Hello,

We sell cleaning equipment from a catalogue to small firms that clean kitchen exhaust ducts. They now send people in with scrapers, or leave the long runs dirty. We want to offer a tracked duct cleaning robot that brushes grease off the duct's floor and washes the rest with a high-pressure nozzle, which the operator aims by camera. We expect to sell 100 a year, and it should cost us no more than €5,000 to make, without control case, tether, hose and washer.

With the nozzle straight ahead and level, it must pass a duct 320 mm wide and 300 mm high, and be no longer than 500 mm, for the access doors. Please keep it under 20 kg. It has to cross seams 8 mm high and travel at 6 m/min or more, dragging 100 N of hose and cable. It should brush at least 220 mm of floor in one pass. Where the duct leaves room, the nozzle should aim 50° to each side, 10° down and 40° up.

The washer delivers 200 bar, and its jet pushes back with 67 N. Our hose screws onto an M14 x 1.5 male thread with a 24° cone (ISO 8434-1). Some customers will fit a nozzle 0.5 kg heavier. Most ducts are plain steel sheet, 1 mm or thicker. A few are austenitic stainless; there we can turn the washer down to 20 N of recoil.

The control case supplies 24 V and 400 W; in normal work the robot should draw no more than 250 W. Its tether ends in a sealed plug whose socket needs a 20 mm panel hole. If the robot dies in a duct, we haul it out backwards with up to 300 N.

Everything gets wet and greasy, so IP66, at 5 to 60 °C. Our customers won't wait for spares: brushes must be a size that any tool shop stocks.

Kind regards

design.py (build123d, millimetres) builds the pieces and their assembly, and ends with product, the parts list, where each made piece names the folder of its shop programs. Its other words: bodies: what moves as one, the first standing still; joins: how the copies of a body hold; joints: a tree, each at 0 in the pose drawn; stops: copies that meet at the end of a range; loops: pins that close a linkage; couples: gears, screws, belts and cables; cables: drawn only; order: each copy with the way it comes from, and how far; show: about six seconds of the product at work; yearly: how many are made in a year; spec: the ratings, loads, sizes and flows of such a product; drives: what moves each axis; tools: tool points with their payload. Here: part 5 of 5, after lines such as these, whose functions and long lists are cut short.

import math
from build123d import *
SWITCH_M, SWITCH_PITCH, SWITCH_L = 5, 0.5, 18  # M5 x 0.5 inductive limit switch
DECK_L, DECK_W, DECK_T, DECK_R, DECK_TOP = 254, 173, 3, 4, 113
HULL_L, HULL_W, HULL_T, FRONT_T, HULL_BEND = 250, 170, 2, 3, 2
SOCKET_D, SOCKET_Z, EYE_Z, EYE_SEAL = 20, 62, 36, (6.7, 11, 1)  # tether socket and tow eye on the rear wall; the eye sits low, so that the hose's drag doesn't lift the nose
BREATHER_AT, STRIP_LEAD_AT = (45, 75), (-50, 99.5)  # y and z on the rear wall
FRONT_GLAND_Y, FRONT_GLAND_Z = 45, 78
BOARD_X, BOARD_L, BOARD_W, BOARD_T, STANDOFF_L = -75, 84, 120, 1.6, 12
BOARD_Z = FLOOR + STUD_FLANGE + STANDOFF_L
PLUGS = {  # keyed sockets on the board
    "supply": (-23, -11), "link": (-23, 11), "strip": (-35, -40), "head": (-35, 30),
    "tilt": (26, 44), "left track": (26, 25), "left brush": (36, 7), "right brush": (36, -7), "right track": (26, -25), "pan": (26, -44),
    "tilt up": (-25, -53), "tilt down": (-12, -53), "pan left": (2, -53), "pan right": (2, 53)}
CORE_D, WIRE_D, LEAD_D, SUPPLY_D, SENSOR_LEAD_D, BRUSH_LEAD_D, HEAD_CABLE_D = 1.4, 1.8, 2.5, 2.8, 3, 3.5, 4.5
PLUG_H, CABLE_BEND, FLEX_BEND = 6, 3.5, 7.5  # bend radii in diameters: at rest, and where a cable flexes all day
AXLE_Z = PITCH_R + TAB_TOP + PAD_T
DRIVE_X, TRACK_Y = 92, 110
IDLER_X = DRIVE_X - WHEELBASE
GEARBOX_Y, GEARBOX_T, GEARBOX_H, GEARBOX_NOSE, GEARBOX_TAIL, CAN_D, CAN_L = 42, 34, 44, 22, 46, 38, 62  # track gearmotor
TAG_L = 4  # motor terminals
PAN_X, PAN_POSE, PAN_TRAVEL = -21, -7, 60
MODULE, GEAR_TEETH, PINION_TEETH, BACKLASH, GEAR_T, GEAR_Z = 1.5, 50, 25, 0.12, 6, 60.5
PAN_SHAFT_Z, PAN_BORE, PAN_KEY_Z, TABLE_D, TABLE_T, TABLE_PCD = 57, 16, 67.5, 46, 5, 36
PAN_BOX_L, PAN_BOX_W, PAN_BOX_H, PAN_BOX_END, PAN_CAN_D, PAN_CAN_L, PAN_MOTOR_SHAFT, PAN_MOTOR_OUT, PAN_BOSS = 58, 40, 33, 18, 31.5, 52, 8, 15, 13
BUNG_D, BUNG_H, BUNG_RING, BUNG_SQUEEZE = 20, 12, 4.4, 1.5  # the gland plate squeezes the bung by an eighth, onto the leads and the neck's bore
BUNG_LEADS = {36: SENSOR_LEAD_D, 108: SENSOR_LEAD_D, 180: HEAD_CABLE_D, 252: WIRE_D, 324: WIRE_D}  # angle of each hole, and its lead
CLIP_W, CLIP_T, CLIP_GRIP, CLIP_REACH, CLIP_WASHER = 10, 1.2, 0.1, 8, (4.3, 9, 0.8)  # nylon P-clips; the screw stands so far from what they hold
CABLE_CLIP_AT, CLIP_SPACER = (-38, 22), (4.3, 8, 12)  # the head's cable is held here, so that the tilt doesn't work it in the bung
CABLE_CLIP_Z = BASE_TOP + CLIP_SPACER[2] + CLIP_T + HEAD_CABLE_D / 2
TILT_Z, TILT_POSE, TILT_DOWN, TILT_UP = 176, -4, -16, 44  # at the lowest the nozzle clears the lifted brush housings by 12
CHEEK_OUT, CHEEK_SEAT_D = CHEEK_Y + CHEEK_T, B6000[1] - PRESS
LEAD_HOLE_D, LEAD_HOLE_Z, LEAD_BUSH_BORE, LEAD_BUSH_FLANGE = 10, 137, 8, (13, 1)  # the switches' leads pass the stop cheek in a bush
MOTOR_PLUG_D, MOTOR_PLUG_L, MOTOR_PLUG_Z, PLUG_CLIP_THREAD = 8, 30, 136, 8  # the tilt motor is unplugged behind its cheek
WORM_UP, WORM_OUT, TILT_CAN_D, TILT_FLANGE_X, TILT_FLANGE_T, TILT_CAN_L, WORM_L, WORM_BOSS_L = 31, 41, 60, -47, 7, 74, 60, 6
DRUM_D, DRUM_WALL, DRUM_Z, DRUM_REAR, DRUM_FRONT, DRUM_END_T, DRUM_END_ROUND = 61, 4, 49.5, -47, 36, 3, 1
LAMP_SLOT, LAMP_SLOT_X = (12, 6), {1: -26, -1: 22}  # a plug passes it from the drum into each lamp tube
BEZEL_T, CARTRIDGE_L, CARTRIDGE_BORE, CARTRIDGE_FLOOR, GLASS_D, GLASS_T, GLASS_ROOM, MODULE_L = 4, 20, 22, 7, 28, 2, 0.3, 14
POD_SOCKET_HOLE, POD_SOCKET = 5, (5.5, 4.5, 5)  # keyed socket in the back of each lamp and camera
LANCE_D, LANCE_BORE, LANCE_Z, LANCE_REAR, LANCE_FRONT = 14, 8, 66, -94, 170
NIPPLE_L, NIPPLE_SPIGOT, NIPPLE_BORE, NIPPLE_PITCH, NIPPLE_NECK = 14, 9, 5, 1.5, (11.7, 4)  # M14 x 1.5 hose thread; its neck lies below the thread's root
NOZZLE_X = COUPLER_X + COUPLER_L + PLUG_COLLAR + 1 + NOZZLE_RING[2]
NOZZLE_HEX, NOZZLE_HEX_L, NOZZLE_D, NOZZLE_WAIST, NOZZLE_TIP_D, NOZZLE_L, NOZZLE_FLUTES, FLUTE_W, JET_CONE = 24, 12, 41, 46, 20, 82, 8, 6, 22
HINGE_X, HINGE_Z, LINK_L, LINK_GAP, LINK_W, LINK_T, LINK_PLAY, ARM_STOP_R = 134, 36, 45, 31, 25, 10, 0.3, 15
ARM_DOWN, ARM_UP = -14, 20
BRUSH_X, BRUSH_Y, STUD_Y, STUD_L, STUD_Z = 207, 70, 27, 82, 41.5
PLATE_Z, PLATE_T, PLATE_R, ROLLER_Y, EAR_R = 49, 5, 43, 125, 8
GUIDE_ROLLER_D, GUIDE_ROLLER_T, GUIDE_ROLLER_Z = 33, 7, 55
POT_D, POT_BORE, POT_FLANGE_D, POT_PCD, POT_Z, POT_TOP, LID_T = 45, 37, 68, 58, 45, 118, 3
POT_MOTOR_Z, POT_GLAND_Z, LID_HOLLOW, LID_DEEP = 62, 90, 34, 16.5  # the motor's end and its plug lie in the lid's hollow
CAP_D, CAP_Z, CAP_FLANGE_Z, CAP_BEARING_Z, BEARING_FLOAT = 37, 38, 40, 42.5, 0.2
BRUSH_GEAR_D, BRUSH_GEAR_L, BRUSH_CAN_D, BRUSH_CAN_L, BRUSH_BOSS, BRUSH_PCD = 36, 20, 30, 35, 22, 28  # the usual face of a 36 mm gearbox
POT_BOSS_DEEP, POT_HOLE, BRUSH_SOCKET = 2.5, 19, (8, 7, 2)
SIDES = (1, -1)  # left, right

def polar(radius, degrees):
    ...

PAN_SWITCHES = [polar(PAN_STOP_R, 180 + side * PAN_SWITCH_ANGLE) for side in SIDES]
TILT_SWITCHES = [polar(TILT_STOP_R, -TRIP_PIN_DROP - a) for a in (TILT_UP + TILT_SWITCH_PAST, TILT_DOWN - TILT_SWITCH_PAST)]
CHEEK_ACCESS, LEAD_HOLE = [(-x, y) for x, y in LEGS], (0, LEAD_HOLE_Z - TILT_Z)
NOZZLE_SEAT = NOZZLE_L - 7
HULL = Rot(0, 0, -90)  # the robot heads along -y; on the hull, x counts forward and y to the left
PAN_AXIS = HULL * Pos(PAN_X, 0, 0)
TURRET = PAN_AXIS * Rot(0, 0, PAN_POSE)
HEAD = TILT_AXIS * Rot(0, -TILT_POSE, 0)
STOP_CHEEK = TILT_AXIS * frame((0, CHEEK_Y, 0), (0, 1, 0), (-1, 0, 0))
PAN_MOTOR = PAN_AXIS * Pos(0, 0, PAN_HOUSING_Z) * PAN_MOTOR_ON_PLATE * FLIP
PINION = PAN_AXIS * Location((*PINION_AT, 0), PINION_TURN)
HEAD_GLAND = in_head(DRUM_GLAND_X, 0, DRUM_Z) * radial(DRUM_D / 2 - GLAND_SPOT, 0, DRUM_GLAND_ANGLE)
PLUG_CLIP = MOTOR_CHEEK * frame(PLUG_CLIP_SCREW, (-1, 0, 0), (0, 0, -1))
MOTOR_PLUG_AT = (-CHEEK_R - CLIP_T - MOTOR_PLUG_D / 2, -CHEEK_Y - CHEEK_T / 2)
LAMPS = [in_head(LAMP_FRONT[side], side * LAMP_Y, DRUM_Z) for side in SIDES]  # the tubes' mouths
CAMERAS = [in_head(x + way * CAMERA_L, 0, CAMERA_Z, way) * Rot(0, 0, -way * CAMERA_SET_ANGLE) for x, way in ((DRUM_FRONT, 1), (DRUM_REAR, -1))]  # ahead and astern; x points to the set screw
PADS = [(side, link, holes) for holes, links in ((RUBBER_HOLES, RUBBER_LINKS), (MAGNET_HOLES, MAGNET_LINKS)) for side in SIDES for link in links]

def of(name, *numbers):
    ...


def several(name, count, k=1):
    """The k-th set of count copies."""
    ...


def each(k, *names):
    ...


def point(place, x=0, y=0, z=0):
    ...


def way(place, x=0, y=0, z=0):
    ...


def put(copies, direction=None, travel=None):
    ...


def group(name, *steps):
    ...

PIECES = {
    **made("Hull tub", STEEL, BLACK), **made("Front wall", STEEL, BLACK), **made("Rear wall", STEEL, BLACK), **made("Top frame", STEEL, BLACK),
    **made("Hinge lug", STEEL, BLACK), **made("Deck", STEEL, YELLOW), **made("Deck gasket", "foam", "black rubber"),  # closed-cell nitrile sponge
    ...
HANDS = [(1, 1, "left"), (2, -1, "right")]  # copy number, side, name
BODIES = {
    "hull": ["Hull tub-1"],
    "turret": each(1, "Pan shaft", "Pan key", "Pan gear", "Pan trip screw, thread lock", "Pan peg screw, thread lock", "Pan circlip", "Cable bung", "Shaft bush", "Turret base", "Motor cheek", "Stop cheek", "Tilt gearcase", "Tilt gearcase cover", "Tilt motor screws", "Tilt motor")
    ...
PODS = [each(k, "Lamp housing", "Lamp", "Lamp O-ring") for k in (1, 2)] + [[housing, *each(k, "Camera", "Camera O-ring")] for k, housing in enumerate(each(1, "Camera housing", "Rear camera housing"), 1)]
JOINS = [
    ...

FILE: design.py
    *[[f"{a}-{k}", f"{b}-1", "press"] for k in (1, 2) for a, b in (
        ("Pan bearing outer ring", "Pan housing"), ("Tilt bearing inner ring", "Tilt shaft"), ("Weight pin", "Brush plate"))],
    ["Tilt bearing outer ring-1", "Stop cheek-1", "press"], ["Tilt bearing outer ring-2", "Motor cheek-1", "press"],
    ["Nozzle cover-1", "Nozzle body-1", "press"], *[[f"Brush wire-{k}", f"Brush cup-{k}", "crimp"] for k in (1, 2)],
    *[[f"{axis} clutch ring-1", seat, "press"] for axis, outer in (("Pan", "Pan pinion-1"), ("Tilt", "Tilt shaft-1")) for seat in (f"{axis} clutch hub-1", outer)],
    ["Strip grommet-1", "Rear wall-1", "press"], ["Pan seal-1", "Pan housing-1", "press"], ["Cable bung-1", "Pan shaft-1", "press"], ["Shaft bush-1", "Pan shaft-1", "press"], ["Cheek bush-1", "Stop cheek-1", "press"],
    ["Tilt stop pin-1", "Barrel-1", "press"], ["Tilt trip pin-1", "Barrel-1", "press"], ["Plug clip-1", "Tilt motor plug-1", "clamp"],
    *[[dowel, "Turret base-1", "press"] for dowel in several("Cheek dowel", 4)],
]


def hinge(name, on, at, axis, **more):
    return {"name": name, "type": "hinge", "on": on, "moves": more.pop("moves", name), "at": list(at), "axis": list(axis), **more}


AHEAD, LEFTWARD, RIGHTWARD, HEAD_DOWN = way(HEAD, x=1), way(HEAD, y=1), way(HEAD, y=-1), way(HEAD, z=-1)
BACK, ABOVE, BELOW = way(HEAD, x=-1), (0, 0, 1), (0, 0, -1)
FRONT, REAR, LEFT, RIGHT = way(HULL, x=1), way(HULL, x=-1), way(HULL, y=1), way(HULL, y=-1)
JOINTS = [
    hinge("pan", "hull", point(HULL, PAN_X, 0, DECK_TOP), ABOVE, moves="turret", range=[-PAN_TRAVEL - PAN_POSE, PAN_TRAVEL - PAN_POSE]),
    hinge("pan pinion", "hull", point(PINION, z=GEAR_Z), ABOVE),
    hinge("tilt", "turret", point(HEAD), RIGHTWARD, moves="head", range=[TILT_DOWN - TILT_POSE, TILT_UP - TILT_POSE]),
    # the water's swirl turns the rotor, and its pressure holds it in its seat
    hinge("jet rotor", "head", point(HEAD, NOZZLE_X + NOZZLE_SEAT, 0, LANCE_Z), AHEAD, holds_by="load"),
    # the arm reaches its lower stop over a dip in the duct's floor, or when the robot is carried
    hinge("brush arm", "hull", point(HULL, HINGE_X, 0, HINGE_Z), RIGHT, moves="lower link", range=[ARM_DOWN, ARM_UP], holds_by="load", lifted=True),
    hinge("arm lug", "lower link", point(HULL, HINGE_X + LINK_L, 0, HINGE_Z), RIGHT, moves="brush arm"),
    hinge("upper link", "hull", point(HULL, HINGE_X, 0, HINGE_Z + LINK_GAP), RIGHT),
    *[joint for k, side, hand in HANDS for joint in (
        hinge(f"{hand} track", "hull", point(HULL, DRIVE_X, side * TRACK_Y, AXLE_Z), LEFT, moves=f"{hand} sprocket"),
        hinge(f"{hand} idler", "hull", point(HULL, IDLER_X, side * TRACK_Y, AXLE_Z), LEFT),
        hinge(f"{hand} brush", "brush arm", point(HULL, BRUSH_X, side * BRUSH_Y, CAP_BEARING_Z), ABOVE),
        hinge(f"{hand} roller", "brush arm", point(HULL, BRUSH_X, side * ROLLER_Y, GUIDE_ROLLER_Z), ABOVE))],
]


def rings(name, k):
    return each(k, f"{name} bearing outer ring", f"{name} bearing inner ring")


def track_steps(k, side):
    out, inward = way(HULL, y=side), way(HULL, y=-side)
    return [
        group(f"drive unit {k}", put(f"Drive housing-{k}"), put(rings("Drive", k), out, 20), put(f"Drive seal-{k}", out, 12), put(f"Drive shaft-{k}", out, 35),
              put(f"Drive circlip-{k}", inward, 15), put([f"Drive housing O-ring-{k}", *several("Screw O-ring", 4, k)], out, 55),
              put(f"Coupling key-{k}", ABOVE, 8), put(each(k, "Coupling shaft hub", "Coupling disc", "Coupling motor hub"), inward, 15), put(f"Coupling set screw, thread lock-{2 * k}", ABOVE, 12)),
        {"put": [f"@drive unit {k}"], "path": [way(HULL, y=-7 * side), [0, 0, 7], way(HULL, y=-63 * side), way(HULL, x=-12), [0, 0, 100]]},
        put(f"Inner plate-{k}", out, 50), put(several("Drive housing screw, thread lock", 4, k), out, 15),
        put(several("Track post", 4, k), out, 10), {"put": several("Post screw, self-sealing", 4, k) + several("Post O-ring", 4, k), "path": [way(HULL, y=-30 * side), [0, 0, 100]]}, put(f"Chain guide-{k}", out, 40),
        put(f"Drive key-{k}", ABOVE, 8), put(f"Drive sprocket-{k}", out, 40), put(f"Sprocket circlip-{k}", out, 20), put(f"Sprocket set screw, thread lock-{k}", ABOVE, 10),
        group(f"idler wheel {k}", put(f"Idler sprocket-{k}"), put(rings("Idler", k), out, 15), put(f"Idler circlip-{k}", out, 8)),
        # the tension screw is a jack: it bears on the chain guide and is not tightened; the idler screw then clamps the axle
        group(f"idler {k}", put(f"Idler axle-{k}"), put(f"Tension screw, thread lock-{k}", REAR, 45), put(f"@idler wheel {k}", out, 25), put(f"Idler spacer-{k}", out, 12)),
        put(f"@idler {k}", out, 45),
        group(f"side plate {k}", put(f"Side plate-{k}"), put(rings("Plate", k), inward, 10)),
        put(f"@side plate {k}", out, 12), put(f"Idler washer-{k}", out, 6), put(several("Side plate screw, thread lock", 4, k) + [f"Idler screw, thread lock-{k}"], out, 20),
    ]


def motor_steps(k, side):
    out = way(HULL, y=side)
    return [
        group(f"track motor {k}", put(each(k, "Track gearbox", "Track motor", "Track motor shaft")), put(f"Motor key-{k}", BELOW, 8), put(f"Motor bracket-{k}", out, 16), put(several("Track motor screw, thread lock", 4, k), out, 12)),
        {"put": [f"@track motor {k}"], "path": [way(HULL, y=-10 * side), [0, 0, 40], way(HULL, x=-6), [0, 0, 70]]},
        put(several("Bracket nut", 2, k), ABOVE, 10), put(f"Coupling set screw, thread lock-{2 * k - 1}", ABOVE, 12),
    ]


def pad_steps():
    """Each rubber pad is moulded on its plate. Pads that face the same way go on together, then their rivets."""
    count, facing = len(PADS) // 2, {}
    outward = [tuple(way(HULL * link, z=1)) for _, link, _ in PADS]
    moulded = [group(f"pad {k}", put(f"Pad plate-{k}"), put(f"Rubber pad-{k}", outward[k - 1], 4)) for k in range(1, count + 1)]
    names = [[f"@{pad['group']}"] for pad in moulded] + [each(k, "Magnet shoe", "Shoe tread") for k in range(1, count + 1)]
    for k, out in enumerate(outward):
        facing.setdefault(out, []).append(k)
    return moulded + [step for out, pads in facing.items() for step in (put([c for k in pads for c in names[k]], out, 6), put([c for k in pads for c in several("Pad rivet", 2, k + 1)], out, 10))]


def pod_steps(k, out, back):
    """The k-th pod: its lead is drawn out of the tube, plugged in, and pushed back with the housing."""
    housing, inside, ring = PODS[k - 1]
    return [group(housing, put(housing), put(f"Pod socket-{k}", back, 8), put(inside, out, 22), put(f"Window-{k}", out, 6), put(ring, back, 10)), put(f"@{housing}", out, 30)]


def brush_steps(k):
    return [
        group(f"bearing cap {k}", put(f"Bearing cap-{k}"), put(f"Brush seal-{k}", BELOW, 10), put(rings("Brush", 2 * k - 1), ABOVE, 20), put(rings("Brush", 2 * k), ABOVE, 12),
              put(f"Brush spindle-{k}", ABOVE, 38), put(f"Seal sleeve-{k}", BELOW, 25), put(f"Drive dog-{k}", ABOVE, 8)),  # the dog is laid in with grease
        group(f"brush drive {k}", put(f"Brush housing-{k}"), put(each(k, "Brush gearmotor", "Brush motor shaft"), ABOVE, 75), put(several("Brush motor screw, thread lock", 4, k), BELOW, 25),
              put(f"Cap O-ring-{k}", BELOW, 10), put(f"@bearing cap {k}", BELOW, 20)),
        put(f"@brush drive {k}", BELOW, 80), put(several("Brush housing screw, thread lock", 4, k), ABOVE, 18), put(f"Brush gland-{k}", REAR, 10),
        group(f"lid {k}", put(f"Housing lid-{k}"), put(f"Lid O-ring-{k}", BELOW, 6)), put(f"@lid {k}", ABOVE, 20), put(f"Lid set screw, thread lock-{k}", RIGHT, 8),
        group(f"roller {k}", put(f"Guide roller-{k}"), put(rings("Roller", k), ABOVE, 8)),
        put(f"Roller spacer-{k}", ABOVE, 6), put(f"@roller {k}", ABOVE, 10), put(f"Roller screw, thread lock-{k}", ABOVE, 16),
    ]


ORDER = [
    put("Hull tub-1"), put(several("Bracket stud", 4) + several("Board stud", 4), ABOVE, 100),
    group("front wall", put("Front wall-1"), put(several("Hinge lug", 2), FRONT, 8)), put("@front wall", FRONT, 10), put("Rear wall-1", REAR, 10), put("Top frame-1", ABOVE, 10),
    put(of("Hinge bush", 1, 3), RIGHT, 8), put(of("Hinge bush", 2, 4), LEFT, 8),
    *track_steps(1, 1), *track_steps(2, -1),
    put(several("Hull gland", 2), FRONT, 10), put(several("Gland nut", 2), REAR, 8),
    *motor_steps(1, 1), *motor_steps(2, -1),
    put("Tow eye seal-1", REAR, 5), put("Tow eye-1", REAR, 16), put("Tow eye washer-1", FRONT, 14), put("Tow eye nut-1", FRONT, 14),
    put(several("Standoff", 4), ABOVE, 10), {"put": ["Control board-1"], "path": [[0, 0, 2], way(HULL, x=6), [0, 0, 95]]}, put(several("Board screw", 4), ABOVE, 10),
    put(each(1, "Tether socket", "Breather"), REAR, 16), put(["Tether socket nut-1", "Gland nut-3", "Strip grommet-1"], FRONT, 14),
    # the pads are riveted to the open chain on the bench, and it is closed round the sprockets with its joining link
    {"put": several("Track chain", 2), "in_place": "wound"}, *pad_steps(),
    {"put": ["Light strip-1"], "in_place": "wound"},

    group("arm", put("Brush arm-1"), put(several("Arm lug", 2), BELOW, 10), put(of("Hinge bush", 5, 7), RIGHT, 8), put(of("Hinge bush", 6, 8), LEFT, 8)),
    group("brush unit", put("Brush plate-1"), put(several("Weight pin", 2) + several("Hanger stud", 2), ABOVE, 15), put(several("Stud nut, thread lock", 2, 2), BELOW, 10), *brush_steps(1), *brush_steps(2),
          put(several("Setting nut", 2, 2), ABOVE, 72), put(several("Setting nut", 2), ABOVE, 42), put("@arm", ABOVE, 70), put(several("Stud washer", 2), ABOVE, 32), put(several("Stud nut, thread lock", 2), ABOVE, 32),
          put(several("Arm link", 2), REAR, 20), put(of("Pivot screw, thread lock", 5, 7), LEFT, 18), put(of("Pivot screw, thread lock", 6, 8), RIGHT, 18),
          *[step for k in (1, 2) for step in (put(each(k, "Brush cup", "Brush wire"), BELOW, 35), put(f"Brush flange nut-{k}", BELOW, 16), put(f"Brush lock nut, thread lock-{k}", BELOW, 16))]),
    put("@brush unit", FRONT, 40), *[put(of("Pivot screw, thread lock", k, k + 2) + [f"Arm stop screw, thread lock-{k}"], way(HULL, y=side), 18) for k, side, _ in HANDS],

    group("head", put("Drum-1"), put("Lamp tube-1", LEFTWARD, 10), put("Right lamp tube-1", RIGHTWARD, 10), put("Drum end-1", AHEAD, 35), put("Drum end-2", BACK, 15),
          put("Camera tube-1", AHEAD, 10), put("Camera tube-2", BACK, 10), put("Lance-1", AHEAD, 170), put("Lance nipple-1", AHEAD, 14), put("Lance nipple-2", BACK, 14),
          # the head's cable goes in through the gland; its cores get their plugs at the rear camera tube, and are laid through the drum's windows
          put("Head gland-1", way(HEAD_GLAND, z=1), 10),
          *[step for k in (1, 2, 3) for step in pod_steps(k, AHEAD, BACK)], *pod_steps(4, BACK, AHEAD),
          group("lamp cap", put("Lamp tube cap-1"), put("Lamp O-ring-3", AHEAD, 6)), put("@lamp cap", BACK, 20),
          put(several("Tube set screw, thread lock", 3), HEAD_DOWN, 8), put(of("Tube set screw, thread lock", 4, 5), way(CAMERAS[0], x=1), 8),
          # the thread lock also seals the drum's two screw holes
          put("Barrel-1", HEAD_DOWN, 30), put(several("Drum screw, thread lock", 2), HEAD_DOWN, 55), put(["Tilt stop pin-1", "Tilt trip pin-1"], LEFTWARD, 16)),
    group("stop cheek", put("Stop cheek-1"), put(rings("Tilt", 1), LEFTWARD, 12), put(several("Tilt limit switch, thread lock", 2) + ["Cheek bush-1"], LEFTWARD, 12)),
    # the leads are drawn through gland plate, bung and shaft before their plugs are crimped on
    group("turret base", put("Pan shaft-1"), put("Shaft bush-1", BELOW, 55), put("Turret base-1", ABOVE, 15), put(several("Base screw", 4) + several("Cheek dowel", 4), ABOVE, 14),
          put("Cable bung-1", ABOVE, 18), put("Gland plate-1", ABOVE, 10), put(several("Gland plate screw, thread lock", 2), ABOVE, 14),
          put("Clip spacer-1", ABOVE, 6), put("Cable clip-1", ABOVE, 6), put("Clip washer-1", ABOVE, 6), put("Cable clip screw, thread lock-1", ABOVE, 28)),
    group("tilt clutch", put("Tilt clutch hub-1"), put("Tilt clutch ring-1", LEFTWARD, 12), put("Tilt shaft-1", LEFTWARD, 14)),
    group("motor plug", put("Tilt motor plug-1"), put("Plug clip-1", RIGHTWARD, 22)),
    group("turret", put("Motor cheek-1"), put(rings("Tilt", 2), RIGHTWARD, 12), put("@tilt clutch", RIGHTWARD, 78), put("Barrel spacer-2", LEFTWARD, 68), put("Tilt key-1", HEAD_DOWN, 8),
          put("@head", LEFTWARD, 110), put("Barrel spacer-1", LEFTWARD, 20), put("@stop cheek", LEFTWARD, 18), put("Tilt circlip-1", LEFTWARD, 6),
          put(several("Barrel set screw, thread lock", 2), HEAD_DOWN, 30), put("@turret base", BELOW, 12), put(several("Cheek screw", 4), BELOW, 24),
          put("@motor plug", way(PLUG_CLIP, z=1), 10), put("Clip washer-2", way(PLUG_CLIP, z=1), 6), put("Plug clip screw, thread lock-1", way(PLUG_CLIP, z=1), 12)),
    group("pan clutch", put("Pan clutch hub-1"), put("Pan clutch ring-1", ABOVE, 14), put("Pan pinion-1", ABOVE, 14)),
    group("pan motor", put("Pan motor plate-1"), put(each(1, "Pan gearbox", "Pan motor", "Pan motor shaft"), ABOVE, 18), put(several("Pan motor screw, thread lock", 4) + several("Pan stop screw, thread lock", 2), BELOW, 12),
          put(several("Pan limit switch, thread lock", 2), ABOVE, 8), put("@pan clutch", BELOW, 14), put("Pan clutch set screw, thread lock-1", way(PINION, x=1), 10)),
    group("pan gear", put("Pan gear-1"), put(each(1, "Pan trip screw, thread lock", "Pan peg screw, thread lock"), ABOVE, 10)),
    group("deck", put("Pan housing-1"), put("Pan seal-1", BELOW, 40), put(rings("Pan", 1), BELOW, 32), put("Bearing spacer-1", BELOW, 24), put(rings("Pan", 2), BELOW, 12),
          put("Pan housing O-ring-1", ABOVE, 8), put("Deck-1", ABOVE, 8), put(several("Pan housing screw, self-sealing", 4) + several("Pan flange O-ring", 4), ABOVE, 12), {"put": ["Edge trim-1"], "in_place": "wound"},
          put("@turret", ABOVE, 62), put("Pan key-1", way(TURRET, x=1), 8), put("@pan motor", BELOW, 55), put(several("Pan plate screw, thread lock", 4), BELOW, 14),
          put("@pan gear", BELOW, 22), put("Pan circlip-1", BELOW, 6)),
    put("Deck gasket-1", ABOVE, 10), put(several("Deck spacer", 6), ABOVE, 6), put("@deck", ABOVE, 60), put(several("Deck screw, self-sealing", 6) + several("Deck O-ring", 6), ABOVE, 12),
    # the tilt motor goes on and comes off from outside: its plug, the clutch's set screw, and three screws through the access holes
    put(each(1, "Tilt gearcase", "Tilt gearcase cover", "Tilt motor screws", "Tilt motor", "Tilt motor shaft"), RIGHTWARD, 30),
    put(several("Leg screw, thread lock", 3), LEFTWARD, 85), put("Tilt clutch set screw, thread lock-1", AHEAD, 10),
    put(each(1, "Coupler body", "Coupler O-ring", "Coupler plug"), AHEAD, 18), put("Nozzle sealing ring-1", AHEAD, 14), put(each(1, "Nozzle body", "Nozzle cover", "Nozzle rotor"), AHEAD, 14),
]


def cable(d, colour, *corners, bend=CABLE_BEND):
    """A cable through (body, place, x, y, z) corners, each rounded to the bend radius."""
    at = [Vector(point(*corner[1:])) for corner in corners]
    runs = [(b - a).normalized() for a, b in zip(at, at[1:])]
    through = [(corners[0][0], at[0], runs[0])]
    for corner, p, before, after in zip(corners[1:], at[1:], runs, runs[1:]):
        tangent = bend * d * math.tan(math.radians(before.get_angle(after)) / 2)
        through += [(corner[0], p - before * tangent, before), (corner[0], p + after * tangent, after)]
    through.append((corners[-1][0], at[-1], runs[-1]))
    return {"d": d, "finish": f"{colour} rubber", "through": [[body, [round(v, 2) for v in p], [round(v, 4) for v in run]] for body, p, run in through]}


def in_hull(*corners):
    return [("hull", HULL, *corner) for corner in corners]


def on_turret(*corners):
    return [("turret", TURRET, *corner) for corner in corners]


def on_head(*corners):
    return [("head", HEAD, *corner) for corner in corners]


def from_plug(name, z, pole=0):
    """Up from a socket on the board to the height z."""
    x, y = PLUGS[name]
    return in_hull((BOARD_X + x, y + pole, BOARD_Z + BOARD_T + PLUG_H), (BOARD_X + x, y + pole, z))


def through_pan(plug, angle, z, top, far, pole=0):
    """From a socket over a service loop, which rises to top and comes down at far; then up the shaft and the bung's hole at angle, to the height z."""
    x, y = polar(BUNG_RING, angle)
    low = PAN_SHAFT_Z - 4 - 2 * BUNG_LEADS[angle]
    return from_plug(plug, top, pole) + in_hull((*far, top), (*far, low)) + [("hull", TURRET, x, y, low)] + on_turret((x, y, z))


CABLE_END = -8  # from the head gland's seat


def head_cable():
    """From the board through the bung to its clip; then 250 free, in a wide loop behind the left cheek, which only leans as the head tilts; then through the gland."""
    x, y = CABLE_CLIP_AT
    clip = (x - CLIP_W / 2, y, CABLE_CLIP_Z)
    held = cable(HEAD_CABLE_D, "black", *through_pan("head", 180, CABLE_CLIP_Z, 98, (-93.5, -40)), *on_turret((x + 11, y, CABLE_CLIP_Z), clip))
    loop = cable(HEAD_CABLE_D, "black", *on_turret(clip, (-108, y, CABLE_CLIP_Z), (-105, 108, 145)), ("head", HEAD_GLAND, 0, 0, 76), ("head", HEAD_GLAND, 0, 0, CABLE_END), bend=FLEX_BEND)
    return {**held, "through": held["through"] + loop["through"][1:]}


def pod_lead(pod, angle, deep, *slack):
    """From the end of the head's cable, on to deep below the gland, and to a pod's socket, with slack to draw the pod out of its tube."""
    end = -CARTRIDGE_L - POD_SOCKET[2]
    return cable(WIRE_D, "grey", *[("head", HEAD_GLAND, *polar(1.3, angle), z) for z in (CABLE_END, -deep)], *on_head(*slack), ("head", pod, 0, 0, end - 11), ("head", pod, 0, 0, end))


def tilt_switch_lead(plug, angle, at, beside, out, far):
    """Through the stop cheek, beside the middle of its hole, and back into the switch."""
    return cable(SENSOR_LEAD_D, "black", *through_pan(plug, angle, LEAD_HOLE_Z, 90, far),
                 *[("turret", STOP_CHEEK, *corner) for corner in ((beside, LEAD_HOLE[1], out), (*at, out), (*at, SWITCH_L))])


def tilt_plug_wire(colour, pole, angle):
    """From the board to the tilt motor's plug."""
    (x, y), z = MOTOR_PLUG_AT, MOTOR_PLUG_Z + pole
    return cable(WIRE_D, colour, *through_pan("tilt", angle, z, 82 + 2 * pole, (3 * pole - 72, -28 - 8 * pole), 2 * pole), *on_turret((x, -8, z), (x, y + MOTOR_PLUG_L / 2, z)))


def tilt_motor_wire(colour, pole, angle, *loop):
    """From the plug; it hangs in a loop under the motor's flange, whose corners count outward and upward from the motor's axis."""
    (plug_x, plug_y), z = MOTOR_PLUG_AT, MOTOR_PLUG_Z + pole
    x, y, axis_z = TILT_FLANGE_X - TILT_FLANGE_T / 2 - pole, -CHEEK_OUT - WORM_OUT, TILT_Z + WORM_UP
    corners = [(x, y - out, axis_z + up) for out, up in (*loop, polar(TILT_CAN_D / 2 + 0.4, angle))]
    return cable(WIRE_D, colour, *on_turret(*[(plug_x, plug_y - MOTOR_PLUG_L / 2 - out, z) for out in (0, 10 - 2 * pole)], *corners))


def track_motor_wire(colour, pole, side, hand):
    x, y = DRIVE_X - GEARBOX_TAIL - CAN_L - TAG_L, side * (GEARBOX_Y - GEARBOX_T / 2) + pole * CAN_D / 3
    return cable(WIRE_D, colour, *from_plug(f"{hand} track", 47, 2 * pole), *in_hull((x - 8, y, AXLE_Z), (x, y, AXLE_Z)))


def pan_motor_wire(colour, pole):
    x, z = PAN_BOX_END - PAN_BOX_L - PAN_CAN_L - TAG_L, -PAN_BOX_H / 2 + pole * PAN_CAN_D / 3
    return cable(WIRE_D, colour, *from_plug("pan", 70 - pole, 2 * pole), *in_hull((0, -72, 80 - pole), (95, -72, 80 - pole)), ("hull", PAN_MOTOR, x - 14, 0, z), ("hull", PAN_MOTOR, x, 0, z))


def pan_switch_lead(plug, side, at):
    """Its service loop lies along the hull's side."""
    top, y = GEAR_Z + GEAR_T + 4.8 + SWITCH_L, side * 63
    return cable(SENSOR_LEAD_D, "black", *from_plug(plug, 46), *in_hull((35, y, 46), (35, y, 68), (-70, y, 68), (-70, y, top + 11)), ("hull", PAN_AXIS, *at, top + 11), ("hull", PAN_AXIS, *at, top))


SHEATH_END = BRUSH_X - POT_D / 2 - 4


def brush_lead(side, hand):
    """Between the track motors and through the front wall; a hanging bight follows the brushes up and down."""
    x, y = PLUGS[f"{hand} brush"]
    low, out, bight, gland = BOARD_Z + BOARD_T + 3, 152, 52, (side * FRONT_GLAND_Y, FRONT_GLAND_Z)
    return cable(BRUSH_LEAD_D, "black", *in_hull((BOARD_X + x + 4, y, low), (PAN_X - 3, y, low), (-8, 2.5 * side, low), (65, 2.5 * side, low), (65, 2.5 * side, 66), (110, *gland), (out, *gland), (out, gland[0], bight)),
                 *[("brush arm", HULL, x, side * BRUSH_Y, z) for x, z in ((out, bight), (out, POT_GLAND_Z), (SHEATH_END, POT_GLAND_Z))])


def brush_core(side, colour, beside):
    """Out of the gland, up beside the motor's can and over its end to the plug."""
    y, up, low, top = side * BRUSH_Y + beside, BRUSH_X - BRUSH_CAN_D / 2 - 1.2, POT_GLAND_Z - 0.6, POT_MOTOR_Z + BRUSH_GEAR_L + BRUSH_CAN_L + BRUSH_SOCKET[2] / 2
    return cable(CORE_D, colour, *[("brush arm", HULL, x, y, z) for x, z in ((SHEATH_END, low), (up, low), (up, top), (BRUSH_X - BRUSH_SOCKET[0] / 2, top))])


def strip_lead():
    y, z = STRIP_LEAD_AT
    return cable(LEAD_D, "black", *from_plug("strip", z - 40), *in_hull((14 - HULL_L / 2, y, z), (-HULL_L / 2, y, z)))


def tether_lead(d, colour, plug, y, z, pole=0):
    return cable(d, colour, *from_plug(plug, SOCKET_Z + z, pole), *in_hull((12 - HULL_L / 2, y, SOCKET_Z + z)))


POLES = (("red", 1), ("black", -1))
# Supply: 24 V, 400 W from the control case, through the tether socket: 10 A with every drive at its rating, 16 A with all at their limits; the stop button on the case cuts it.
#   On the board, behind a 15 A fuse: 24 V for motors, lamps and limit switches; 12 V, 1 A for the cameras; 5 V, 1 A for the controller, the RS-485 link and the video driver.
#   Both converters take up to 42 V, so the surge diode guards them when the motors brake.
# Track motors (2 A, limit 2.8 A), pan motor (0.6 A, limit 1.3 A) and tilt motor (1.5 A, limit 3.1 A): one DRV8874 bridge of 0.2 ohm each, two wires of 0.75 mm2.
# Brush motors (1.7 A, 2.7 A peak): drivers built in; a three-core lead of AWG 22 (0.33 mm2) brings 24 V and the speed signal; a link in the right one's plug sets its direction.
# Lamps and light strip (0.5 A in all): one low-side MOSFET. One six-core cable to the head carries the lamps' pair, 12 V, ground and the video of both cameras.
# Video: the controller picks a camera, and a differential driver sends it down a twisted pair of its own; RS-485 has the other pair, and neither has a ground wire beside the supply's return.
# Four limit switches: a three-core lead each, to inputs of the controller. The worms hold tracks, pan and tilt, so there are no brakes or encoders.
# Every lead from the deck has a service loop: the deck lifts 110 with all of them plugged in.
CABLES = [
    *[tether_lead(SUPPLY_D, colour, "supply", -2.5, 4.3 * pole, 2.5 * pole) for colour, pole in POLES], tether_lead(SENSOR_LEAD_D, "grey", "link", 5, 0),
    *[track_motor_wire(colour, pole, side, hand) for _, side, hand in HANDS for colour, pole in POLES],
    *[pan_motor_wire(colour, pole) for colour, pole in POLES],
    tilt_plug_wire("red", 1, 324), tilt_plug_wire("black", -1, 252),
    tilt_motor_wire("red", 1, -42, (9, -52), (28, -49)), tilt_motor_wire("black", -1, -65, (20, -60), (29, -46)),
    *[brush_lead(side, hand) for _, side, hand in HANDS],
    *[brush_core(side, colour, k * CORE_D) for side in SIDES for k, colour in enumerate(("red", "yellow", "black"), -1)],
    pan_switch_lead("pan left", -1, PAN_SWITCHES[0]), pan_switch_lead("pan right", 1, PAN_SWITCHES[1]),  # the trip screw is behind the shaft, so the right switch ends a pan to the left
    tilt_switch_lead("tilt up", 108, TILT_SWITCHES[0], 2, 30, (-100, 45)), tilt_switch_lead("tilt down", 36, TILT_SWITCHES[1], -0.5, 35, (-75, 56)),
    head_cable(),
    pod_lead(LAMPS[0], 270, 35, (2, 4, 54), (2, 18, DRUM_Z), (LAMP_SLOT_X[1], 18, DRUM_Z)),
    pod_lead(LAMPS[1], 90, 31, (-10, -19, DRUM_Z), (12, 12, DRUM_Z), (LAMP_SLOT_X[-1], -6, DRUM_Z)),
    pod_lead(CAMERAS[0], 0, 16, (-15, -16, 37), (8, 17, 37)),
    pod_lead(CAMERAS[1], 180, 45, (-36.3, -20, 43), (-8, -8, 43), (-10, 6, 30)),
    strip_lead(),
]

product = {
    "name": "Tracked duct cleaning robot",
    "yearly": 100,
    "pieces": PIECES,
    "bodies": BODIES,
    "joins": JOINS,
    "joints": JOINTS,
    "stops": [{"joint": "brush arm", "at": at, "between": ["Arm stop screw, thread lock-1", "Hinge lug-1"]} for at in (ARM_DOWN, ARM_UP)],
    "loops": [{"between": ["upper link", "brush arm"], "at": point(HULL, HINGE_X + LINK_L, 0, HINGE_Z + LINK_GAP), "axis": RIGHT}],
    "couples": [{"follows": "pan pinion", "drive": "pan", "ratio": -GEAR_TEETH / PINION_TEETH, "between": ["Pan pinion-1", "Pan gear-1"]},
                *[{"follows": f"{hand} idler", "drive": f"{hand} track", "between": each(k, "Idler sprocket", "Drive sprocket"), "belt": f"Track chain-{k}"} for k, _, hand in HANDS]],
    # the pan's peak is where its clutch slips; the others' lie within what the current limits give
    "drives": [{"joint": "pan", "by": ["Pan gearbox-1", "Pan motor shaft-1"], "rated": 6, "peak": 8, "speed": 30},
               {"joint": "tilt", "by": ["Tilt gearcase-1", "Tilt motor shaft-1"], "rated": 6, "peak": 12, "speed": 30},
               *[{"joint": f"{hand} track", "by": each(k, "Track gearbox", "Track motor shaft"), "rated": 4.5, "peak": 6, "speed": 270} for k, _, hand in HANDS],
               *[{"joint": f"{hand} brush", "by": each(k, "Brush gearmotor", "Brush motor shaft"), "rated": 0.5, "peak": 0.8, "speed": 2700} for k, _, hand in HANDS]],
    "tools": [{"on": "Nozzle cover-1", "at": point(HEAD, NOZZLE_X + NOZZLE_L, 0, LANCE_Z), "payload_kg": 0.5}],  # a heavier nozzle; the robot carries only its tools
    "cables": CABLES,
    "order": ORDER,
    # the brushes turn against each other, which cancels their side pull; a jam nut, at 8 N m and with thread lock, holds each cup against 0.8 N m
    "show": [{"move": {"left track": 360, "right track": 360, "left brush": 720, "right brush": -720, "jet rotor": 720, "pan": -40, "tilt": -11}, "seconds": 2},
             {"move": {"left track": 720, "right track": 720, "left brush": 1440, "right brush": -1440, "jet rotor": 1440, "pan": 55, "tilt": 42, "brush arm": 16}, "seconds": 2.5},
             {"move": {"left track": 1080, "right track": 1080, "left brush": 2160, "right brush": -2160, "jet rotor": 2160, "pan": 0, "tilt": 0, "brush arm": 0}, "seconds": 2}],
    "spec": {"grams": 15000,
             "volts": 24, "watts": 250, "ip": 66, "use": "wet", "celsius": [5, 60],
             # in a steel duct the shoes' treads take the full jet at a friction of 0.15, and each track's foremost shoe holds the nose down against jet and drag;
             # where the magnets find no iron, the washer is turned down to 20 N of recoil
             # the hose is tied to the tow eye with the tether, and reaches the lance in a slack loop
             "loads": [{"on": "Nozzle body-1", "newtons": 67, "way": BACK}, {"on": "Tow eye-1", "newtons": 300, "way": REAR}, {"in": "Lance-1", "bar": 200}],
             "mates": [["Lance nipple-2", "M14x1.5"]],
             "flows": [{"of": "water", "bar": 200, "in": point(HEAD, LANCE_REAR - NIPPLE_L + 1, 0, LANCE_Z), "out": point(HEAD, NOZZLE_X + NOZZLE_L - 2, 0, LANCE_Z), "bore": 1.4}]},
}
